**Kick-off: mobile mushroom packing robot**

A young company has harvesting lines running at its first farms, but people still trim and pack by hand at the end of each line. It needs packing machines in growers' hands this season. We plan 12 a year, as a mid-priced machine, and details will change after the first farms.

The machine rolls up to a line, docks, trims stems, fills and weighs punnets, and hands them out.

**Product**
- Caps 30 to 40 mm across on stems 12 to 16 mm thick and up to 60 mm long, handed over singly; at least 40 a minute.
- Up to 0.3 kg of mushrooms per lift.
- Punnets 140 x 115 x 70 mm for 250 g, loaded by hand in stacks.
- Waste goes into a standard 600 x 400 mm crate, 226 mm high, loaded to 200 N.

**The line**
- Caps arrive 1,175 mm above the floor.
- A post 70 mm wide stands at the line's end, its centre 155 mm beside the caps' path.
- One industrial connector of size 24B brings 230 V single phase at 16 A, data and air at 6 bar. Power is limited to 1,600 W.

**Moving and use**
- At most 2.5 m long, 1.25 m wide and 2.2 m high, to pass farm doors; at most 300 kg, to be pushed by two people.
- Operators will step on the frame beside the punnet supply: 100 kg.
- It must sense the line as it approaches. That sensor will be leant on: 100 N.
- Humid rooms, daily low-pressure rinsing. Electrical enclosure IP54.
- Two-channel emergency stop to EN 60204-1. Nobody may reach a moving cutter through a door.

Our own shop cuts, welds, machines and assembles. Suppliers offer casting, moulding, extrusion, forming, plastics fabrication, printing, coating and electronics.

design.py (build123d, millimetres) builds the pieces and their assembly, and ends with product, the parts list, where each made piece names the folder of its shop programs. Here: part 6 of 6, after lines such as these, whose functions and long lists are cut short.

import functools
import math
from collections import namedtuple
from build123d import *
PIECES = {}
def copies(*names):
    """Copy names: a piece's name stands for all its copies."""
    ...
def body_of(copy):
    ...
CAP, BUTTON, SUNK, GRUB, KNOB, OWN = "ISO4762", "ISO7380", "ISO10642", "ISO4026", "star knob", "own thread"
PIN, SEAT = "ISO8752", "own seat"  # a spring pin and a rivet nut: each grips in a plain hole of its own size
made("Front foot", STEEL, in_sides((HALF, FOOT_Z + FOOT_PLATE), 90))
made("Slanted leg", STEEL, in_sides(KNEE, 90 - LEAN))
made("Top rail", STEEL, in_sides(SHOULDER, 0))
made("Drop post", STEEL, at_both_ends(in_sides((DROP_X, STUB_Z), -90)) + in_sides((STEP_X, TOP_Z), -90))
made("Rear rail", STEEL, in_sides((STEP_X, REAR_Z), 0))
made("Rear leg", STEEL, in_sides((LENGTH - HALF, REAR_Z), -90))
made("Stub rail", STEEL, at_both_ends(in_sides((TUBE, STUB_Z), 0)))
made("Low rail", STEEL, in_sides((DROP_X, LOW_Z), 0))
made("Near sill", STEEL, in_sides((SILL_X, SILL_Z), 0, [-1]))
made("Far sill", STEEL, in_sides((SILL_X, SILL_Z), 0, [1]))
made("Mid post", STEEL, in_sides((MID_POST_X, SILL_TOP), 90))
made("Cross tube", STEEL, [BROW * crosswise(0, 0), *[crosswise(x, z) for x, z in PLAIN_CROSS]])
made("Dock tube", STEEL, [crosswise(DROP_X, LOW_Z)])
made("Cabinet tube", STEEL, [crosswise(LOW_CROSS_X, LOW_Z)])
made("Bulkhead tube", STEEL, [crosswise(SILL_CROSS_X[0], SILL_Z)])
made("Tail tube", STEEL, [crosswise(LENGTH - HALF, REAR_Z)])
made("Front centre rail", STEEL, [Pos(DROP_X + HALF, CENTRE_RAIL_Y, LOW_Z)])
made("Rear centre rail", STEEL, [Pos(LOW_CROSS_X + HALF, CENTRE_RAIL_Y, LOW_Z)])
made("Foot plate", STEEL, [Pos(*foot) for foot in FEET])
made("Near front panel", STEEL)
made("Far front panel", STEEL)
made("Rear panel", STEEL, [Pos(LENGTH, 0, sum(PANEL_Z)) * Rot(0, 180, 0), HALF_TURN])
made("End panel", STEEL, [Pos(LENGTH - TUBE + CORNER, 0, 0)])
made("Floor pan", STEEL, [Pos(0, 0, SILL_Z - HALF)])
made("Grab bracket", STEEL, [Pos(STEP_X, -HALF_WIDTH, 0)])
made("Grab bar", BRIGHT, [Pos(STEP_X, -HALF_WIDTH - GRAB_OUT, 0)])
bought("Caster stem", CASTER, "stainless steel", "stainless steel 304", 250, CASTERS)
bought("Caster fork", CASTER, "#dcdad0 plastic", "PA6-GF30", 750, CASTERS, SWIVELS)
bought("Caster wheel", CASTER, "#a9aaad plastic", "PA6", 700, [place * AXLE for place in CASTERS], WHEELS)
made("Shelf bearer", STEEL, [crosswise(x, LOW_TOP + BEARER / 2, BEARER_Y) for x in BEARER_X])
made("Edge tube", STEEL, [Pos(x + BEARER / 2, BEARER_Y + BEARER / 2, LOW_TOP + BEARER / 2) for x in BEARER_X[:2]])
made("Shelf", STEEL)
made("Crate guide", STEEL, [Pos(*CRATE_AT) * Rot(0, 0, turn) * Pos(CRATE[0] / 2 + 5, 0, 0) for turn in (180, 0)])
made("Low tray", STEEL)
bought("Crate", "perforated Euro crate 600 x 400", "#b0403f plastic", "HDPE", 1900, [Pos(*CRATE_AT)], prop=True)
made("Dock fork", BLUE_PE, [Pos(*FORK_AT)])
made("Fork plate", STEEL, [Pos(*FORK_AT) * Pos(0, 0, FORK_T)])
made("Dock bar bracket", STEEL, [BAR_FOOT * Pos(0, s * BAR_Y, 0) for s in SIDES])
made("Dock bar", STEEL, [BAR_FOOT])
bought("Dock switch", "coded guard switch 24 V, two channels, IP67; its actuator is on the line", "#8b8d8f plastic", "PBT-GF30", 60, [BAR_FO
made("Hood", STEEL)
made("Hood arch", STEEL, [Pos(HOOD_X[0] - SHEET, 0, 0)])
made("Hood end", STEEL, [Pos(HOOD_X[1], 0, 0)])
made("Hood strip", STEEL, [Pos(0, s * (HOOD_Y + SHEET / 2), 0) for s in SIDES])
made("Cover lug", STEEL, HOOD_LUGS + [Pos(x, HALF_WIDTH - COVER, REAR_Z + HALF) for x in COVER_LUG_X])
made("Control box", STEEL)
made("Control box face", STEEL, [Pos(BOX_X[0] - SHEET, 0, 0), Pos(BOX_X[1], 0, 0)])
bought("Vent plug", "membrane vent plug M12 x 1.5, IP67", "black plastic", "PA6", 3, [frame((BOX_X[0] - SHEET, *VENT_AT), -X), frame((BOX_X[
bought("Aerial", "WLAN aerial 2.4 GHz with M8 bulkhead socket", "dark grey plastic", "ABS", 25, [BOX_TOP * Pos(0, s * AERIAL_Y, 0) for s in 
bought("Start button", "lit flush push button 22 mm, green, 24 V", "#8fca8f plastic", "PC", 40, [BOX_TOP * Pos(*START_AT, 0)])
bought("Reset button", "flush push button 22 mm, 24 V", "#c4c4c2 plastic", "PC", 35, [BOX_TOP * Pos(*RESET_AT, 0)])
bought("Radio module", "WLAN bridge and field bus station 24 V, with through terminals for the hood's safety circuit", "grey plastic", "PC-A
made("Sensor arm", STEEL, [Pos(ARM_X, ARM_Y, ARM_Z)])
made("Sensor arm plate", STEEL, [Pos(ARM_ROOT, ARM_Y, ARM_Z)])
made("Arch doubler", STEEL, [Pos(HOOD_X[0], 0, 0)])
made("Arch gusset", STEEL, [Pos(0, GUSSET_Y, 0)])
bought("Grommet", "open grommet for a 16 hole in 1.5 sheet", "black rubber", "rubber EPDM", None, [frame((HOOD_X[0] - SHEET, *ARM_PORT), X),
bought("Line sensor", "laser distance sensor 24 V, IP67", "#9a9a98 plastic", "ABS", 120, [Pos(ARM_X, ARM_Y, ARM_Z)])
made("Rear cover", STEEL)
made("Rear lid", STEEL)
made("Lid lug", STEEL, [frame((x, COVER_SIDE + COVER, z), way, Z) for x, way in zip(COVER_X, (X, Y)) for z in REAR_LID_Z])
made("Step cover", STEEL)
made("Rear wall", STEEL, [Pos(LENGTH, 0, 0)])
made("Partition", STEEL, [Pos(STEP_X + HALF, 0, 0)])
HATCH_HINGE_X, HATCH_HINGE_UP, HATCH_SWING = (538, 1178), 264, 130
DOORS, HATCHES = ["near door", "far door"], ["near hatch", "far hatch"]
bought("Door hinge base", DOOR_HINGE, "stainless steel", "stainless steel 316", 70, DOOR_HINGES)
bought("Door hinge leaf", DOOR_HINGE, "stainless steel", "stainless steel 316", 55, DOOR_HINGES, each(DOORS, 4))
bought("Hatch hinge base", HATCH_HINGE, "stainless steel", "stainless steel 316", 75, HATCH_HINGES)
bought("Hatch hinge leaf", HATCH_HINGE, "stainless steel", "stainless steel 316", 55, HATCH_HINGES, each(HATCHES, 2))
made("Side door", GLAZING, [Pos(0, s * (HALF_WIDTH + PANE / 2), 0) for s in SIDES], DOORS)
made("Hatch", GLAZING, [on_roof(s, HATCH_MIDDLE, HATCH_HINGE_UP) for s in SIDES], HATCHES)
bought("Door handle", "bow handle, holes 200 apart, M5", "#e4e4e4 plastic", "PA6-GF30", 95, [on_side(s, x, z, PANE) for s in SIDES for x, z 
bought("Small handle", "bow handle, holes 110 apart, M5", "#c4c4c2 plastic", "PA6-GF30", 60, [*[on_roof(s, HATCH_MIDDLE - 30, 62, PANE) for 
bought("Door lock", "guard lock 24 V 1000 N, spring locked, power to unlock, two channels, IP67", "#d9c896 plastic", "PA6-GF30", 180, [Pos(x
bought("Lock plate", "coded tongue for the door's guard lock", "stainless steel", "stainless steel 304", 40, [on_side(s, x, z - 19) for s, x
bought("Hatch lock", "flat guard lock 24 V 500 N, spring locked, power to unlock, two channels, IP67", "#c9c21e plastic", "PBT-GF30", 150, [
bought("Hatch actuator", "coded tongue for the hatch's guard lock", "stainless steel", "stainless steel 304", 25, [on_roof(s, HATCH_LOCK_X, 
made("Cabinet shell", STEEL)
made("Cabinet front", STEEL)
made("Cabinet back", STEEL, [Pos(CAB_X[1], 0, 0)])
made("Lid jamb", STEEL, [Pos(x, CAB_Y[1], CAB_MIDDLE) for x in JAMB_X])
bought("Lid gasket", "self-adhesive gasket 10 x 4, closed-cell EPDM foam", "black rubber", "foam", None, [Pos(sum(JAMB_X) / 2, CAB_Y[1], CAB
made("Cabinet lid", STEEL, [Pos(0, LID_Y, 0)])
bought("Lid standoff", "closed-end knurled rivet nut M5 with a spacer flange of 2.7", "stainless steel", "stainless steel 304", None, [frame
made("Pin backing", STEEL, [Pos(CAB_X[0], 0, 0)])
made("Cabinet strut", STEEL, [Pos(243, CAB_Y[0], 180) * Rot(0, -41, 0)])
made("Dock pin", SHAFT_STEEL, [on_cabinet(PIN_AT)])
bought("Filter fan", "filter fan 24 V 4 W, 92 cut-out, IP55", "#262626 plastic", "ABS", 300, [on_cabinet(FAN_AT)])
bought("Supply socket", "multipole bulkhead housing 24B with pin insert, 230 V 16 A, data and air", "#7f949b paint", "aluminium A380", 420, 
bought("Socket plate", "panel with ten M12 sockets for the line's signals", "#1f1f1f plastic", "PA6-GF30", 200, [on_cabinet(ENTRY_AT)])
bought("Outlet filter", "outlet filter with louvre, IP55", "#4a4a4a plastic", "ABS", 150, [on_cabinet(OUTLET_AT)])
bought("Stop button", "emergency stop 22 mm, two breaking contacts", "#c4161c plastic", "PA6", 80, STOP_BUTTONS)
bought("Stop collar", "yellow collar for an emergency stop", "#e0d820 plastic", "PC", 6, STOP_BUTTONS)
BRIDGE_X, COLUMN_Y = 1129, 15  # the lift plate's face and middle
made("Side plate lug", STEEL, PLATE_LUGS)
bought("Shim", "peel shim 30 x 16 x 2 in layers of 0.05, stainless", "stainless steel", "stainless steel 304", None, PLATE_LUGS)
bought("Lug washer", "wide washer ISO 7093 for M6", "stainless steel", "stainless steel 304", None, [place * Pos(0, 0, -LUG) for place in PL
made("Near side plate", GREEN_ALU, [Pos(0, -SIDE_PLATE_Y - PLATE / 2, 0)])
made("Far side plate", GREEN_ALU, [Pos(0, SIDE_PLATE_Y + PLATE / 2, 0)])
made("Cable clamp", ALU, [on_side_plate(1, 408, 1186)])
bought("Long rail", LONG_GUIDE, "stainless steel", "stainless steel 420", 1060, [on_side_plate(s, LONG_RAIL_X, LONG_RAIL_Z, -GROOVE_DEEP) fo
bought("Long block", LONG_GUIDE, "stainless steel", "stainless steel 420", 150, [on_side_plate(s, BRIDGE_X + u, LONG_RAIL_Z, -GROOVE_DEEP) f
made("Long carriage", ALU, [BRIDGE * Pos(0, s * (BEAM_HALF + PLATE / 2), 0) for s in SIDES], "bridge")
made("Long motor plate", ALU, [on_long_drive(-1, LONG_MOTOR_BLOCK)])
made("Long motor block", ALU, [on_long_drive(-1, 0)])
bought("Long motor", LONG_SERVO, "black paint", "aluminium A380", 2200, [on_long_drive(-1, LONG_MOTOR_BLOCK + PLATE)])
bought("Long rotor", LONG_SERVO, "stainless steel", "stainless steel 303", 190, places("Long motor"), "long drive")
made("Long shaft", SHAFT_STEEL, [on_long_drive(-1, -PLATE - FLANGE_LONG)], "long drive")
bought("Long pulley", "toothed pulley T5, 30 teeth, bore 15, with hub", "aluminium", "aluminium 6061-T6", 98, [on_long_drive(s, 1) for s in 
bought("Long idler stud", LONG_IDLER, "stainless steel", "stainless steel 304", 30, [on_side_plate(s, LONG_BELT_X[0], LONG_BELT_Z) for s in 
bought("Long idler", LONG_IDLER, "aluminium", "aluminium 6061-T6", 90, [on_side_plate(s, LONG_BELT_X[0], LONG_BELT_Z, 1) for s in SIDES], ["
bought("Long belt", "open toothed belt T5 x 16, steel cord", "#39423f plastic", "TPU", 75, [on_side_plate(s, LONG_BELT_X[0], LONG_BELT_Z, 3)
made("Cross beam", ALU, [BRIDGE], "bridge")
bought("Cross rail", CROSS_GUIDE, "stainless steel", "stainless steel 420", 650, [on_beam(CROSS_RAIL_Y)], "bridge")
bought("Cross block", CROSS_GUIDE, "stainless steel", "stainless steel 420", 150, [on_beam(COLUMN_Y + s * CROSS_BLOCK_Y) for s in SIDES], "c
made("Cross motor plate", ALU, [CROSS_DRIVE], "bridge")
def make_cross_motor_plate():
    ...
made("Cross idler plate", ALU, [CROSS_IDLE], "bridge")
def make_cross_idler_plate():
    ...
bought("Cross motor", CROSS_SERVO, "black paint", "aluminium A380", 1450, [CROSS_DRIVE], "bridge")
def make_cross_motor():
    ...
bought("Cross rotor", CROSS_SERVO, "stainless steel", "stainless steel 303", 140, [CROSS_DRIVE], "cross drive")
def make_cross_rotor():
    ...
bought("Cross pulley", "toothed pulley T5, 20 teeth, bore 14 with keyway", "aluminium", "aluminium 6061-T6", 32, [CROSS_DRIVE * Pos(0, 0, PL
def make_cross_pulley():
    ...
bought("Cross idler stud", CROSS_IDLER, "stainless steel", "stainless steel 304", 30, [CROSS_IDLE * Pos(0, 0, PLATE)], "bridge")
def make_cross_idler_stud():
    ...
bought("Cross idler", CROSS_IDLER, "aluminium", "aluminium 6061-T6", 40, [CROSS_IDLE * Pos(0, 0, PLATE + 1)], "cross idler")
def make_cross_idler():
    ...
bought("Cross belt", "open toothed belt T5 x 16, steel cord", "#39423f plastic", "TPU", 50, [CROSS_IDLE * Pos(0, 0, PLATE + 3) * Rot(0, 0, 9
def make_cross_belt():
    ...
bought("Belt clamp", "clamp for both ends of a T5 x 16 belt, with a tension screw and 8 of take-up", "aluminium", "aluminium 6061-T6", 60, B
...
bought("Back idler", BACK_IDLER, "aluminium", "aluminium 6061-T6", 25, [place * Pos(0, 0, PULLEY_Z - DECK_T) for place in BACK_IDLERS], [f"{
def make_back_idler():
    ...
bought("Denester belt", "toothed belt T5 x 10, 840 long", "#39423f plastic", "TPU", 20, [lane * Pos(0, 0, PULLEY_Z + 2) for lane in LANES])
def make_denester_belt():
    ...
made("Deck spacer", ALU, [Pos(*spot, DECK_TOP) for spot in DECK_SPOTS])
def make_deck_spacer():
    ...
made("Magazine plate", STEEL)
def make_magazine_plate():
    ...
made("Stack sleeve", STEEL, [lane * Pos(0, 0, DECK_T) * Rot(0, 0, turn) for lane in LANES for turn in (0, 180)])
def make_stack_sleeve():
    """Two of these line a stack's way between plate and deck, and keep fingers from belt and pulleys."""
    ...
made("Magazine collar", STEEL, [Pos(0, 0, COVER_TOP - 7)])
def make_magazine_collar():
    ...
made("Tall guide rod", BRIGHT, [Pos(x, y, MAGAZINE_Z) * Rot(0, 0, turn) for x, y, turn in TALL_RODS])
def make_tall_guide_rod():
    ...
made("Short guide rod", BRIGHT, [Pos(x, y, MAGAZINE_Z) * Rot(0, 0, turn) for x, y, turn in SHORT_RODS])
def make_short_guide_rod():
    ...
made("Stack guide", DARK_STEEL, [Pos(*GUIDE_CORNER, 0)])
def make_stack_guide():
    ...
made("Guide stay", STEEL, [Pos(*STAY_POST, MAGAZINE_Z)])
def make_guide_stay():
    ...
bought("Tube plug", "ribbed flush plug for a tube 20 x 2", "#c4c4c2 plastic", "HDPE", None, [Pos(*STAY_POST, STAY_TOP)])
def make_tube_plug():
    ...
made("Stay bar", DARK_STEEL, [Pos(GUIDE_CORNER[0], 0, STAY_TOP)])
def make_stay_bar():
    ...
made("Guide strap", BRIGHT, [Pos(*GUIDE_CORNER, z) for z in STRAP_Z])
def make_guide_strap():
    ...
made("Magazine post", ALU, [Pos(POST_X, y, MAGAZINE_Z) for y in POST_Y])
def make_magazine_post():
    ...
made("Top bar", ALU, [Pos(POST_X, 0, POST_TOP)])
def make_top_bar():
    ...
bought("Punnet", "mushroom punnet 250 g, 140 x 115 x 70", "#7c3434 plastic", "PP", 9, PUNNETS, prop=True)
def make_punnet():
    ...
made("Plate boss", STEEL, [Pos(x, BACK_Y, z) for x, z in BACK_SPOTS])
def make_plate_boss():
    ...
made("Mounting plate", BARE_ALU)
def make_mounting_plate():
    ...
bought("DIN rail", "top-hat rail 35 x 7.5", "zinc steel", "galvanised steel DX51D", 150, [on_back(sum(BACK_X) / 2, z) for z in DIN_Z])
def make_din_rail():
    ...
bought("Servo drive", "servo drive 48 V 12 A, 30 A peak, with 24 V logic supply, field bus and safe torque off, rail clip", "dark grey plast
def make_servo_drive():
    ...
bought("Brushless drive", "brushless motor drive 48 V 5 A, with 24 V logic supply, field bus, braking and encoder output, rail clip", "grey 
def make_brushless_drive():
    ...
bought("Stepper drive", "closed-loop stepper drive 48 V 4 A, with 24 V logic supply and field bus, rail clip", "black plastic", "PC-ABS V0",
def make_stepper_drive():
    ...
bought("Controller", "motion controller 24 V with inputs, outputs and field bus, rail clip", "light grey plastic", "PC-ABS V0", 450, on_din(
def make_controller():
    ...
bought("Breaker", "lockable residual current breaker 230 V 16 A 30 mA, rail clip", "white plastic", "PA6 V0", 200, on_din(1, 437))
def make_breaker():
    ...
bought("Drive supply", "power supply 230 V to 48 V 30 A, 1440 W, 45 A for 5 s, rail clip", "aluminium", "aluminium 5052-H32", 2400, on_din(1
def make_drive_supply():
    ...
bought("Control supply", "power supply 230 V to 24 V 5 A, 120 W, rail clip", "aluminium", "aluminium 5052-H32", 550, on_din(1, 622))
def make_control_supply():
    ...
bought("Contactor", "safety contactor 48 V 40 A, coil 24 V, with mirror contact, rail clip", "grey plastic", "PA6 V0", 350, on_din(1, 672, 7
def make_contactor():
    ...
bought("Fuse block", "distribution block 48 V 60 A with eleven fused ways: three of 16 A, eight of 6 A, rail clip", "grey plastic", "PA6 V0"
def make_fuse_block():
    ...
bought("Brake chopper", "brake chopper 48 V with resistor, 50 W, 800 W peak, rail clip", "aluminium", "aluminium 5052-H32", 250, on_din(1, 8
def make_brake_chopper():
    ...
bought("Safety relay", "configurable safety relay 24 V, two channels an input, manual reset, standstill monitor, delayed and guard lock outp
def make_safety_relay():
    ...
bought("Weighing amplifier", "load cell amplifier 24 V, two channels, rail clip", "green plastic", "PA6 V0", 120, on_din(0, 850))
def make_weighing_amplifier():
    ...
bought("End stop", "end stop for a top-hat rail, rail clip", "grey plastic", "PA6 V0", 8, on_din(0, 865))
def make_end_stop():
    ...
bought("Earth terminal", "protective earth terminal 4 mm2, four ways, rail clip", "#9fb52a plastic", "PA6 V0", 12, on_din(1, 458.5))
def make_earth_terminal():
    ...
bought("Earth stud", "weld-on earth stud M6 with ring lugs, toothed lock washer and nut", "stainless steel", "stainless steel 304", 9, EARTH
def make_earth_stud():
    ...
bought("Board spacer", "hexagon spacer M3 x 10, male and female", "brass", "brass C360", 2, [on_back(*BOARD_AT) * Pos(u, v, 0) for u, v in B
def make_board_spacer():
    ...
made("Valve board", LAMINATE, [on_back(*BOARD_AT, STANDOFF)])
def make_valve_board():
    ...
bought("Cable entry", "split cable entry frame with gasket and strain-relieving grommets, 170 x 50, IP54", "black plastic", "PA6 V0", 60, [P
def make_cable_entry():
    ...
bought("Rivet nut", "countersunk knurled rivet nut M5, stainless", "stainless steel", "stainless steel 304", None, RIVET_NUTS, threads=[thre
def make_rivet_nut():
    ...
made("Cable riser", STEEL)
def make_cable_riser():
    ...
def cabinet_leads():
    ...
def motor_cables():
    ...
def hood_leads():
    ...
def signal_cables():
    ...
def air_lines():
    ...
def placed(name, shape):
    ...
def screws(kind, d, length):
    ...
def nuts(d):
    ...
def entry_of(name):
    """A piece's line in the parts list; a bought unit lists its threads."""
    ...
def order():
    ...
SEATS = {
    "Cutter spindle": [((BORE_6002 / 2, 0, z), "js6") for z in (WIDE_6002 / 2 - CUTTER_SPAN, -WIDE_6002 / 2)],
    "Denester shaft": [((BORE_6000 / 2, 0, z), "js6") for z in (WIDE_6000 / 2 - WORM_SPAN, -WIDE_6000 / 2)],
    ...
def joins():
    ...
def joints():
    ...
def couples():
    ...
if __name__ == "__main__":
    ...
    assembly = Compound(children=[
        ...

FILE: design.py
        *placed("Cross motor plate", make_cross_motor_plate()),  # Cross motor plate
        *placed("Cross idler plate", make_cross_idler_plate()),  # Cross idler plate
        *placed("Cross motor", make_cross_motor()),  # Cross motor
        *placed("Cross rotor", make_cross_rotor()),  # Cross rotor
        *placed("Cross pulley", make_cross_pulley()),  # Cross pulley
        *placed("Cross idler stud", make_cross_idler_stud()),  # Cross idler stud
        *placed("Cross idler", make_cross_idler()),  # Cross idler
        *placed("Cross belt", make_cross_belt()),  # Cross belt
        *placed("Belt clamp", make_belt_clamp()),  # Belt clamp
        *placed("Belt arm", make_belt_arm()),  # Belt arm
        *placed("Stop block", make_stop_block()),  # Stop block
        *placed("Buffer", make_buffer()),  # Buffer
        *placed("Rail gutter", make_rail_gutter()),  # Rail gutter
        *placed("Lift plate", make_lift_plate()),  # Lift plate
        *placed("Lift rail", make_lift_rail()),  # Lift rail
        *placed("Lift block", make_lift_block()),  # Lift block
        *placed("Lift foot", make_lift_foot()),  # Lift foot
        *placed("Lift retainer", make_lift_retainer()),  # Lift retainer
        *placed("Lift cap", make_lift_cap()),  # Lift cap
        *placed("Lift buffer", make_lift_buffer()),  # Lift buffer
        *placed("Lift tray", make_lift_tray()),  # Lift tray
        *placed("Lift tray end", make_lift_tray_end()),  # Lift tray end
        *placed("Lift bearing outer", make_lift_bearing_outer()),  # Lift bearing outer
        *placed("Lift bearing inner", make_lift_bearing_inner()),  # Lift bearing inner
        *placed("Ball screw", make_ball_screw()),  # Ball screw
        *placed("Lift lock nut", make_lift_lock_nut()),  # Lift lock nut
        *placed("Ball nut", make_ball_nut()),  # Ball nut
        *placed("Lift carriage", make_lift_carriage()),  # Lift carriage
        *placed("Nut bracket", make_nut_bracket()),  # Nut bracket
        *placed("Lift motor", make_lift_motor()),  # Lift motor
        *placed("Lift rotor", make_lift_rotor()),  # Lift rotor
        *placed("Lift pulley", make_lift_pulley()),  # Lift pulley
        *placed("Lift motor pulley", make_lift_motor_pulley()),  # Lift motor pulley
        *placed("Lift belt", make_lift_belt()),  # Lift belt
        *placed("Manifold", make_manifold()),  # Manifold
        *placed("Suction cup", make_suction_cup()),  # Suction cup
        *placed("Ejector", make_ejector()),  # Ejector
        *placed("Energy chain", make_energy_chain()),  # Energy chain
        *placed("Trough arm", make_trough_arm()),  # Trough arm
        *placed("Cable trough", make_cable_trough()),  # Cable trough
        *placed("Front infeed bearer", make_front_infeed_bearer()),  # Front infeed bearer
        *placed("Rear infeed bearer", make_rear_infeed_bearer()),  # Rear infeed bearer
        *placed("Bearer pad", make_bearer_pad()),  # Bearer pad
        *placed("Near infeed bar", make_near_infeed_bar()),  # Near infeed bar
        *placed("Far infeed bar", make_far_infeed_bar()),  # Far infeed bar
        *placed("Infeed tie", make_infeed_tie()),  # Infeed tie
        *placed("Near wear strip", make_near_wear_strip()),  # Near wear strip
        *placed("Far wear strip", make_far_wear_strip()),  # Far wear strip
        *placed("Infeed pulley", make_infeed_pulley()),  # Infeed pulley
        *placed("Infeed idler stud", make_infeed_idler_stud()),  # Infeed idler stud
        *placed("Infeed idler", make_infeed_idler()),  # Infeed idler
        *placed("Infeed drive shaft", make_infeed_drive_shaft()),  # Infeed drive shaft
        *placed("Bush", make_bush()),  # Bush
        *placed("Infeed belt", make_infeed_belt()),  # Infeed belt
        *placed("Infeed motor", make_infeed_motor()),  # Infeed motor
        *placed("Infeed motor sleeve", make_infeed_motor_sleeve()),  # Infeed motor sleeve
        *placed("Cutter plate", make_cutter_plate()),  # Cutter plate
        *placed("Shaft seal", make_shaft_seal()),  # Shaft seal
        *placed("Cutter housing", make_cutter_housing()),  # Cutter housing
        *placed("Cutter spindle", make_cutter_spindle()),  # Cutter spindle
        *placed("Cutter bearing outer", make_cutter_bearing_outer()),  # Cutter bearing outer
        *placed("Cutter bearing inner", make_cutter_bearing_inner()),  # Cutter bearing inner
        *placed("Blade hub", make_blade_hub()),  # Blade hub
        *placed("Blade", make_blade()),  # Blade
        *placed("Blade cap", make_blade_cap()),  # Blade cap
        *placed("Cutter motor", make_cutter_motor()),  # Cutter motor
        *placed("Cutter rotor", make_cutter_rotor()),  # Cutter rotor
        *placed("Blade guard", make_blade_guard()),  # Blade guard
        *placed("Blade guard end", make_blade_guard_end()),  # Blade guard end
        *placed("Near tunnel cheek", make_near_tunnel_cheek()),  # Near tunnel cheek
        *placed("Far tunnel cheek", make_far_tunnel_cheek()),  # Far tunnel cheek
        *placed("Tunnel roof", make_tunnel_roof()),  # Tunnel roof
        *placed("Foam wheel", make_foam_wheel()),  # Foam wheel
        *placed("Foam hub", make_foam_hub()),  # Foam hub
        *placed("Foam motor", make_foam_motor()),  # Foam motor
        *placed("Foam rotor", make_foam_rotor()),  # Foam rotor
        *placed("Cap sensor", make_cap_sensor()),  # Cap sensor
        *placed("Camera", make_camera()),  # Camera
        *placed("Stem trough", make_stem_trough()),  # Stem trough
        *placed("Stem shaft", make_stem_shaft()),  # Stem shaft
        *placed("Stem drum", make_stem_drum()),  # Stem drum
        *placed("Stem roller stud", make_stem_roller_stud()),  # Stem roller stud
        *placed("Stem roller", make_stem_roller()),  # Stem roller
        *placed("Stem belt", make_stem_belt()),  # Stem belt
        *placed("Stem drive belt", make_stem_drive_belt()),  # Stem drive belt
        *placed("Waste chute cheek", make_waste_chute_cheek()),  # Waste chute cheek
        *placed("Waste chute back", make_waste_chute_back()),  # Waste chute back
        *placed("Waste lip", make_waste_lip()),  # Waste lip
        *placed("Waste chute stay", make_waste_chute_stay()),  # Waste chute stay
        *placed("Waste chute tab", make_waste_chute_tab()),  # Waste chute tab
        *placed("Drip tray", make_drip_tray()),  # Drip tray
        *placed("Duct cover", make_duct_cover()),  # Duct cover
        *placed("Duct post", make_duct_post()),  # Duct post
        *placed("Front stand", make_front_stand()),  # Front stand
        *placed("Stand", make_stand()),  # Stand
        *placed("Near conveyor bar", make_near_conveyor_bar()),  # Near conveyor bar
        *placed("Far conveyor bar", make_far_conveyor_bar()),  # Far conveyor bar
        *placed("Slider bed", make_slider_bed()),  # Slider bed
        *placed("Belt drum", make_belt_drum()),  # Belt drum

        *placed("Belt tail shaft", make_belt_tail_shaft()),  # Belt tail shaft
        *placed("Belt drive shaft", make_belt_drive_shaft()),  # Belt drive shaft
        *placed("Near punnet belt", make_near_punnet_belt()),  # Near punnet belt
        *placed("Far punnet belt", make_far_punnet_belt()),  # Far punnet belt
        *placed("Nose roller stud", make_nose_roller_stud()),  # Nose roller stud
        *placed("Nose roller", make_nose_roller()),  # Nose roller
        *placed("Belt motor", make_belt_motor()),  # Belt motor
        *placed("Belt motor sleeve", make_belt_motor_sleeve()),  # Belt motor sleeve
        *placed("Flange housing", make_flange_housing()),  # Flange housing
        *placed("Flange ring", make_flange_ring()),  # Flange ring
        *placed("Photocell", make_photocell()),  # Photocell
        *placed("Lane sensor", make_lane_sensor()),  # Lane sensor
        *placed("Guide rod", make_guide_rod()),  # Guide rod
        *placed("Tie rod", make_tie_rod()),  # Tie rod
        *placed("Low rod", make_low_rod()),  # Low rod
        *placed("Guide post", make_guide_post()),  # Guide post
        *placed("Guide bow", make_guide_bow()),  # Guide bow
        *placed("Splash plate", make_splash_plate()),  # Splash plate
        *placed("Bulkhead", make_bulkhead()),  # Bulkhead
        *placed("Valve terminal", make_valve_terminal()),  # Valve terminal
        *placed("Valve guard", make_valve_guard()),  # Valve guard
        *placed("Bus box", make_bus_box()),  # Bus box
        *placed("Load cell", make_load_cell()),  # Load cell
        *placed("Cell bar", make_cell_bar()),  # Cell bar
        *placed("Cell pad", make_cell_pad()),  # Cell pad
        *placed("Weighing pan", make_weighing_pan()),  # Weighing pan
        *placed("Transfer post", make_transfer_post()),  # Transfer post
        *placed("Transfer plate", make_transfer_plate()),  # Transfer plate
        *placed("Pusher bracket", make_pusher_bracket()),  # Pusher bracket
        *placed("Pusher barrel", make_pusher_barrel()),  # Pusher barrel
        *placed("Pusher rod", make_pusher_rod()),  # Pusher rod
        *placed("Pusher paddle", make_pusher_paddle()),  # Pusher paddle
        *placed("Deck post", make_deck_post()),  # Deck post
        *placed("Post cap", make_post_cap()),  # Post cap
        *placed("Denester deck", make_denester_deck()),  # Denester deck
        *placed("Denester housing", make_denester_housing()),  # Denester housing
        *placed("Denester shaft", make_denester_shaft()),  # Denester shaft
        *placed("Denester bearing outer", make_denester_bearing_outer()),  # Denester bearing outer
        *placed("Denester bearing inner", make_denester_bearing_inner()),  # Denester bearing inner
        *placed("Denester screw", make_denester_screw()),  # Denester screw
        *placed("Denester pulley", make_denester_pulley()),  # Denester pulley
        *placed("Denester motor", make_denester_motor()),  # Denester motor
        *placed("Denester rotor", make_denester_rotor()),  # Denester rotor
        *placed("Stepper pulley", make_stepper_pulley()),  # Stepper pulley
        *placed("Back idler stud", make_back_idler_stud()),  # Back idler stud
        *placed("Back idler", make_back_idler()),  # Back idler
        *placed("Denester belt", make_denester_belt()),  # Denester belt
        *placed("Deck spacer", make_deck_spacer()),  # Deck spacer
        *placed("Magazine plate", make_magazine_plate()),  # Magazine plate
        *placed("Stack sleeve", make_stack_sleeve()),  # Stack sleeve
        *placed("Magazine collar", make_magazine_collar()),  # Magazine collar
        *placed("Tall guide rod", make_tall_guide_rod()),  # Tall guide rod
        *placed("Short guide rod", make_short_guide_rod()),  # Short guide rod
        *placed("Stack guide", make_stack_guide()),  # Stack guide
        *placed("Guide stay", make_guide_stay()),  # Guide stay
        *placed("Tube plug", make_tube_plug()),  # Tube plug
        *placed("Stay bar", make_stay_bar()),  # Stay bar
        *placed("Guide strap", make_guide_strap()),  # Guide strap
        *placed("Magazine post", make_magazine_post()),  # Magazine post
        *placed("Top bar", make_top_bar()),  # Top bar
        *placed("Punnet", make_punnet()),  # Punnet
        *placed("Plate boss", make_plate_boss()),  # Plate boss
        *placed("Mounting plate", make_mounting_plate()),  # Mounting plate
        *placed("DIN rail", make_din_rail()),  # DIN rail
        *placed("Servo drive", make_servo_drive()),  # Servo drive
        *placed("Brushless drive", make_brushless_drive()),  # Brushless drive
        *placed("Stepper drive", make_stepper_drive()),  # Stepper drive
        *placed("Controller", make_controller()),  # Controller
        *placed("Breaker", make_breaker()),  # Breaker
        *placed("Drive supply", make_drive_supply()),  # Drive supply
        *placed("Control supply", make_control_supply()),  # Control supply
        *placed("Contactor", make_contactor()),  # Contactor
        *placed("Fuse block", make_fuse_block()),  # Fuse block
        *placed("Brake chopper", make_brake_chopper()),  # Brake chopper
        *placed("Safety relay", make_safety_relay()),  # Safety relay
        *placed("Weighing amplifier", make_weighing_amplifier()),  # Weighing amplifier
        *placed("End stop", make_end_stop()),  # End stop
        *placed("Earth terminal", make_earth_terminal()),  # Earth terminal
        *placed("Earth stud", make_earth_stud()),  # Earth stud
        *placed("Board spacer", make_board_spacer()),  # Board spacer
        *placed("Valve board", make_valve_board()),  # Valve board
        *placed("Cable entry", make_cable_entry()),  # Cable entry
        *placed("Rivet nut", make_rivet_nut()),  # Rivet nut
        *placed("Cable riser", make_cable_riser()),  # Cable riser
        *screws(SUNK, 4, 10),  # Countersunk screw M4x10, thread lock
        *screws(SUNK, 4, 16),  # Countersunk screw M4x16, thread lock
        *screws(SUNK, 4, 20),  # Countersunk screw M4x20, thread lock
        *screws(SUNK, 5, 16),  # Countersunk screw M5x16, thread lock
        *screws(SUNK, 5, 20),  # Countersunk screw M5x20
        *screws(SUNK, 5, 25),  # Countersunk screw M5x25
        *screws(GRUB, 4, 4),  # Grub screw M4x4, thread lock
        *screws(CAP, 3, 6),  # Cap screw M3x6
        *screws(CAP, 3, 25),  # Cap screw M3x25
        *screws(CAP, 4, 8),  # Cap screw M4x8, thread lock
        *screws(CAP, 4, 16),  # Cap screw M4x16, thread lock
        *screws(CAP, 4, 20),  # Cap screw M4x20, thread lock
        *screws(CAP, 4, 25),  # Cap screw M4x25, thread lock
        *screws(CAP, 4, 30),  # Cap screw M4x30, thread lock
        *screws(CAP, 5, 10),  # Cap screw M5x10, thread lock
        *screws(CAP, 5, 12),  # Cap screw M5x12, thread lock
        *screws(CAP, 5, 16),  # Cap screw M5x16, thread lock
        *screws(CAP, 5, 20),  # Cap screw M5x20, thread lock
        *screws(CAP, 5, 25),  # Cap screw M5x25, thread lock
        *screws(CAP, 5, 45),  # Cap screw M5x45, thread lock
        *screws(CAP, 6, 14),  # Cap screw M6x14, thread lock
        *screws(CAP, 6, 16),  # Cap screw M6x16, thread lock
        *screws(CAP, 6, 20),  # Cap screw M6x20, thread lock
        *screws(CAP, 6, 25),  # Cap screw M6x25, thread lock
        *screws(CAP, 6, 35),  # Cap screw M6x35, thread lock
        *screws(CAP, 6, 60),  # Cap screw M6x60, thread lock
        *screws(CAP, 8, 16),  # Cap screw M8x16, thread lock
        *screws(CAP, 8, 55),  # Cap screw M8x55, thread lock
        *screws(BUTTON, 4, 6),  # Button screw M4x6
        *screws(BUTTON, 4, 8),  # Button screw M4x8
        *screws(BUTTON, 4, 10),  # Button screw M4x10
        *screws(BUTTON, 4, 16),  # Button screw M4x16, thread lock
        *screws(BUTTON, 4, 20),  # Button screw M4x20, thread lock
        *screws(BUTTON, 5, 8),  # Button screw M5x8
        *screws(BUTTON, 5, 10),  # Button screw M5x10
        *screws(BUTTON, 5, 12),  # Button screw M5x12
        *screws(BUTTON, 5, 16),  # Button screw M5x16, thread lock
        *screws(BUTTON, 5, 20),  # Button screw M5x20, thread lock
        *screws(BUTTON, 5, 35),  # Button screw M5x35
        *screws(BUTTON, 6, 25),  # Button screw M6x25, thread lock
        *screws(PIN, 4, 20),  # Spring pin 4x20
        *screws(PIN, 4, 24),  # Spring pin 4x24
        *screws(PIN, 4, 28),  # Spring pin 4x28
        *screws(PIN, 4, 35),  # Spring pin 4x35
        *screws(PIN, 4, 40),  # Spring pin 4x40
        *screws(KNOB, 6, 16),  # Star knob M6x16
        *nuts(5),  # Lock nut M5
        *nuts(8),  # Panel nut M8
        *nuts(12),  # Panel nut M12
        *nuts(22),  # Panel nut M22
    ])

    COPIES = copies(*PIECES)
    product = {
        "name": "Mobile mushroom packing robot",
        "yearly": 12,
        "pieces": {name: entry_of(name) for name in PIECES},
        "bodies": {body: [copy for copy in COPIES if body_of(copy) == body] for body in dict.fromkeys(map(body_of, COPIES))},
        "joins": joins(),
        "tolerances": {name: {"general": "ISO 2768-mK", "features": [{"at": at, "size": size} for at, size in seats]} for name, seats in SEATS.items()},
        "joints": joints(),
        "couples": couples(),
        "stops": [
            *[{"joint": door, "at": 0, "between": [f"Side door-{k}", f"Top rail-{k}"]} for k, door in enumerate(DOORS, 1)],
            *[{"joint": door, "at": 180, "between": [f"Door hinge leaf-{4 * k}", f"Door hinge base-{4 * k}"]} for k, door in enumerate(DOORS, 1)],
            *[{"joint": hatch, "at": 0, "between": [f"Hatch-{k}", "Hood-1"]} for k, hatch in enumerate(HATCHES, 1)],
            *[{"joint": hatch, "at": HATCH_SWING, "between": [f"Hatch hinge leaf-{2 * k}", f"Hatch hinge base-{2 * k}"]} for k, hatch in enumerate(HATCHES, 1)],
            *[{"joint": "pusher", "at": end, "between": ["Pusher rod-1", "Pusher barrel-1"]} for end in (0, PUSH)],
        ],

        "drives": [
            {"joint": "infeed", "by": ["Infeed motor-1", "Infeed motor sleeve-1"], "rated": 6, "peak": 12, "speed": 360},
            *[{"joint": cutter, "by": [f"Cutter motor-{k}", f"Cutter rotor-{k}"], "rated": 0.5, "peak": 1, "speed": 9000} for k, cutter in enumerate(CUTTER_BODIES, 1)],
            {"joint": "foam wheel", "by": ["Foam motor-1", "Foam rotor-1"], "rated": 0.8, "peak": 1.2, "speed": 720},
            {"joint": "long slide", "by": ["Long motor-1", "Long rotor-1"], "rated": 250, "peak": 500, "speed": 1500},
            {"joint": "cross slide", "by": ["Cross motor-1", "Cross rotor-1"], "rated": 190, "peak": 380, "speed": 1000},
            {"joint": "lift", "by": ["Lift motor-1", "Lift rotor-1"], "rated": 170, "peak": 340, "speed": 500, "brake": True},
            *[{"joint": lane, "by": [f"Denester motor-{k}", f"Denester rotor-{k}"], "rated": 1.5, "peak": 2, "speed": 360} for k, lane in enumerate(DENESTERS, 1)],
            {"joint": "punnet belt", "by": ["Belt motor-1", "Belt motor sleeve-1"], "rated": 3.2, "peak": 6, "speed": 600},
            {"joint": "pusher", "by": ["Pusher barrel-1", "Pusher rod-1"], "rated": 85, "peak": 85, "speed": 200},
        ],
        # Rails
        #   230 V 16 A: supply socket, 30 mA breaker, both supplies; the earth core ends on the cabinet's stud, and goes on to lid, rail, supplies and frame
        #   48 V 30 A, 45 A peak, for 1480 W of motors of which 1050 W run at once: drive supply, two contactors in series and fuse block, in cores of 6 mm2;
        #     from there a lead to each drive and to the brake chopper: 2.5 mm2 and 16 A for a servo drive, 0.75 mm2 and 6 A for the others
        #   24 V 5 A: control supply to controller, safety relay, weighing amplifier and fan; the valve board is fed through the safety relay;
        #     one lead of 2 x 0.5 mm2 loops through the logic supply of all ten drives, and keeps their encoders and the field bus alive while the contactors are open
        #   air, 6 bar: supply socket to the valve terminal, whose dump valve vents it when the safety relay drops; the lift's brake then closes too
        # Loads: each motor cable carries the phases and the encoder; one field bus runs from the controller through all ten drives
        #   long, cross and lift motor: servo drives 1 to 3 (12 A, 30 A peak), cables of 8, 7 and 6; the lift's brake is switched by the valve board
        #   near and far cutter, infeed, punnet belt: brushless drives 1 to 4 (5 A), cables of 6
        #   denesters and foam wheel: stepper drives 1 to 3 (4 A), cables of 6
        #   five valves: valve board, one cable of 6; tubes of 4 to the three ejectors and the pusher
        #   both load cells: weighing amplifier, shielded leads: bus box, and from there the controller
        #   camera, cap sensor, reed switches, the line's signals: controller; line sensor, start button and aerials: radio module, and by the hood's data cable the controller
        #   both stop buttons, dock switch, four door locks and, by the hood's safety cable, both hatch locks and the reset button: safety relay, two channels
        # On a stop the drives brake for 0.5 s; then the relay takes the servos' torque off and opens both contactors. It draws the locks' bolts once both cutters' encoders stand still
        # The front is open for the mushrooms and the punnets: the harvesting line guards it, and the dock switch keeps the drives off until the machine stands against that
        "cables": cabinet_leads() + motor_cables() + signal_cables() + hood_leads() + air_lines(),
        "tools": [{"on": "Suction cup-2", "at": [BRIDGE_X + CUP_U[1], COLUMN_Y + HEAD_Y, HEAD_Z[0] - CUP_HIGH], "payload_kg": 0.3}],
        "carries": [{"on": ["Shelf-1"], "newtons": 200}],
        "order": order(),
        "show": [
            {"move": {"infeed": 240, "foam wheel": 140, "near cutter": -1440, "far cutter": 1440, "cross slide": -135}, "seconds": 0.8},
            {"move": {"lift": -46}, "seconds": 0.2},
            {"move": {"lift": 0}, "seconds": 0.2},
            {"move": {"long slide": -364, "cross slide": 186}, "seconds": 0.6},
            {"move": {"lift": -255}, "seconds": 0.6},
            {"move": {"lift": 0, "infeed": 480, "foam wheel": 280, "near cutter": -2880, "far cutter": 2880}, "seconds": 0.8},
            {"move": {"long slide": 0, "cross slide": -135}, "seconds": 0.6},
            {"move": {"lift": -46}, "seconds": 0.2},
            {"move": {"lift": 0}, "seconds": 0.2},
            {"move": {"long slide": -364, "cross slide": 6}, "seconds": 0.5},
            {"move": {"lift": -255}, "seconds": 0.6},
            {"move": {"lift": 0}, "seconds": 0.6},
            {"move": {"punnet belt": 740, "long slide": 0, "cross slide": 0}, "seconds": 1.3},
            {"move": {"pusher": PUSH, "near denester": 360, "far denester": 360}, "seconds": 1},
            {"move": {"pusher": 0}, "seconds": 1},
        ],
        "spec": {"grams": 270000, "volts": 230, "watts": 1600, "ip": 54, "use": "wet"},
    }
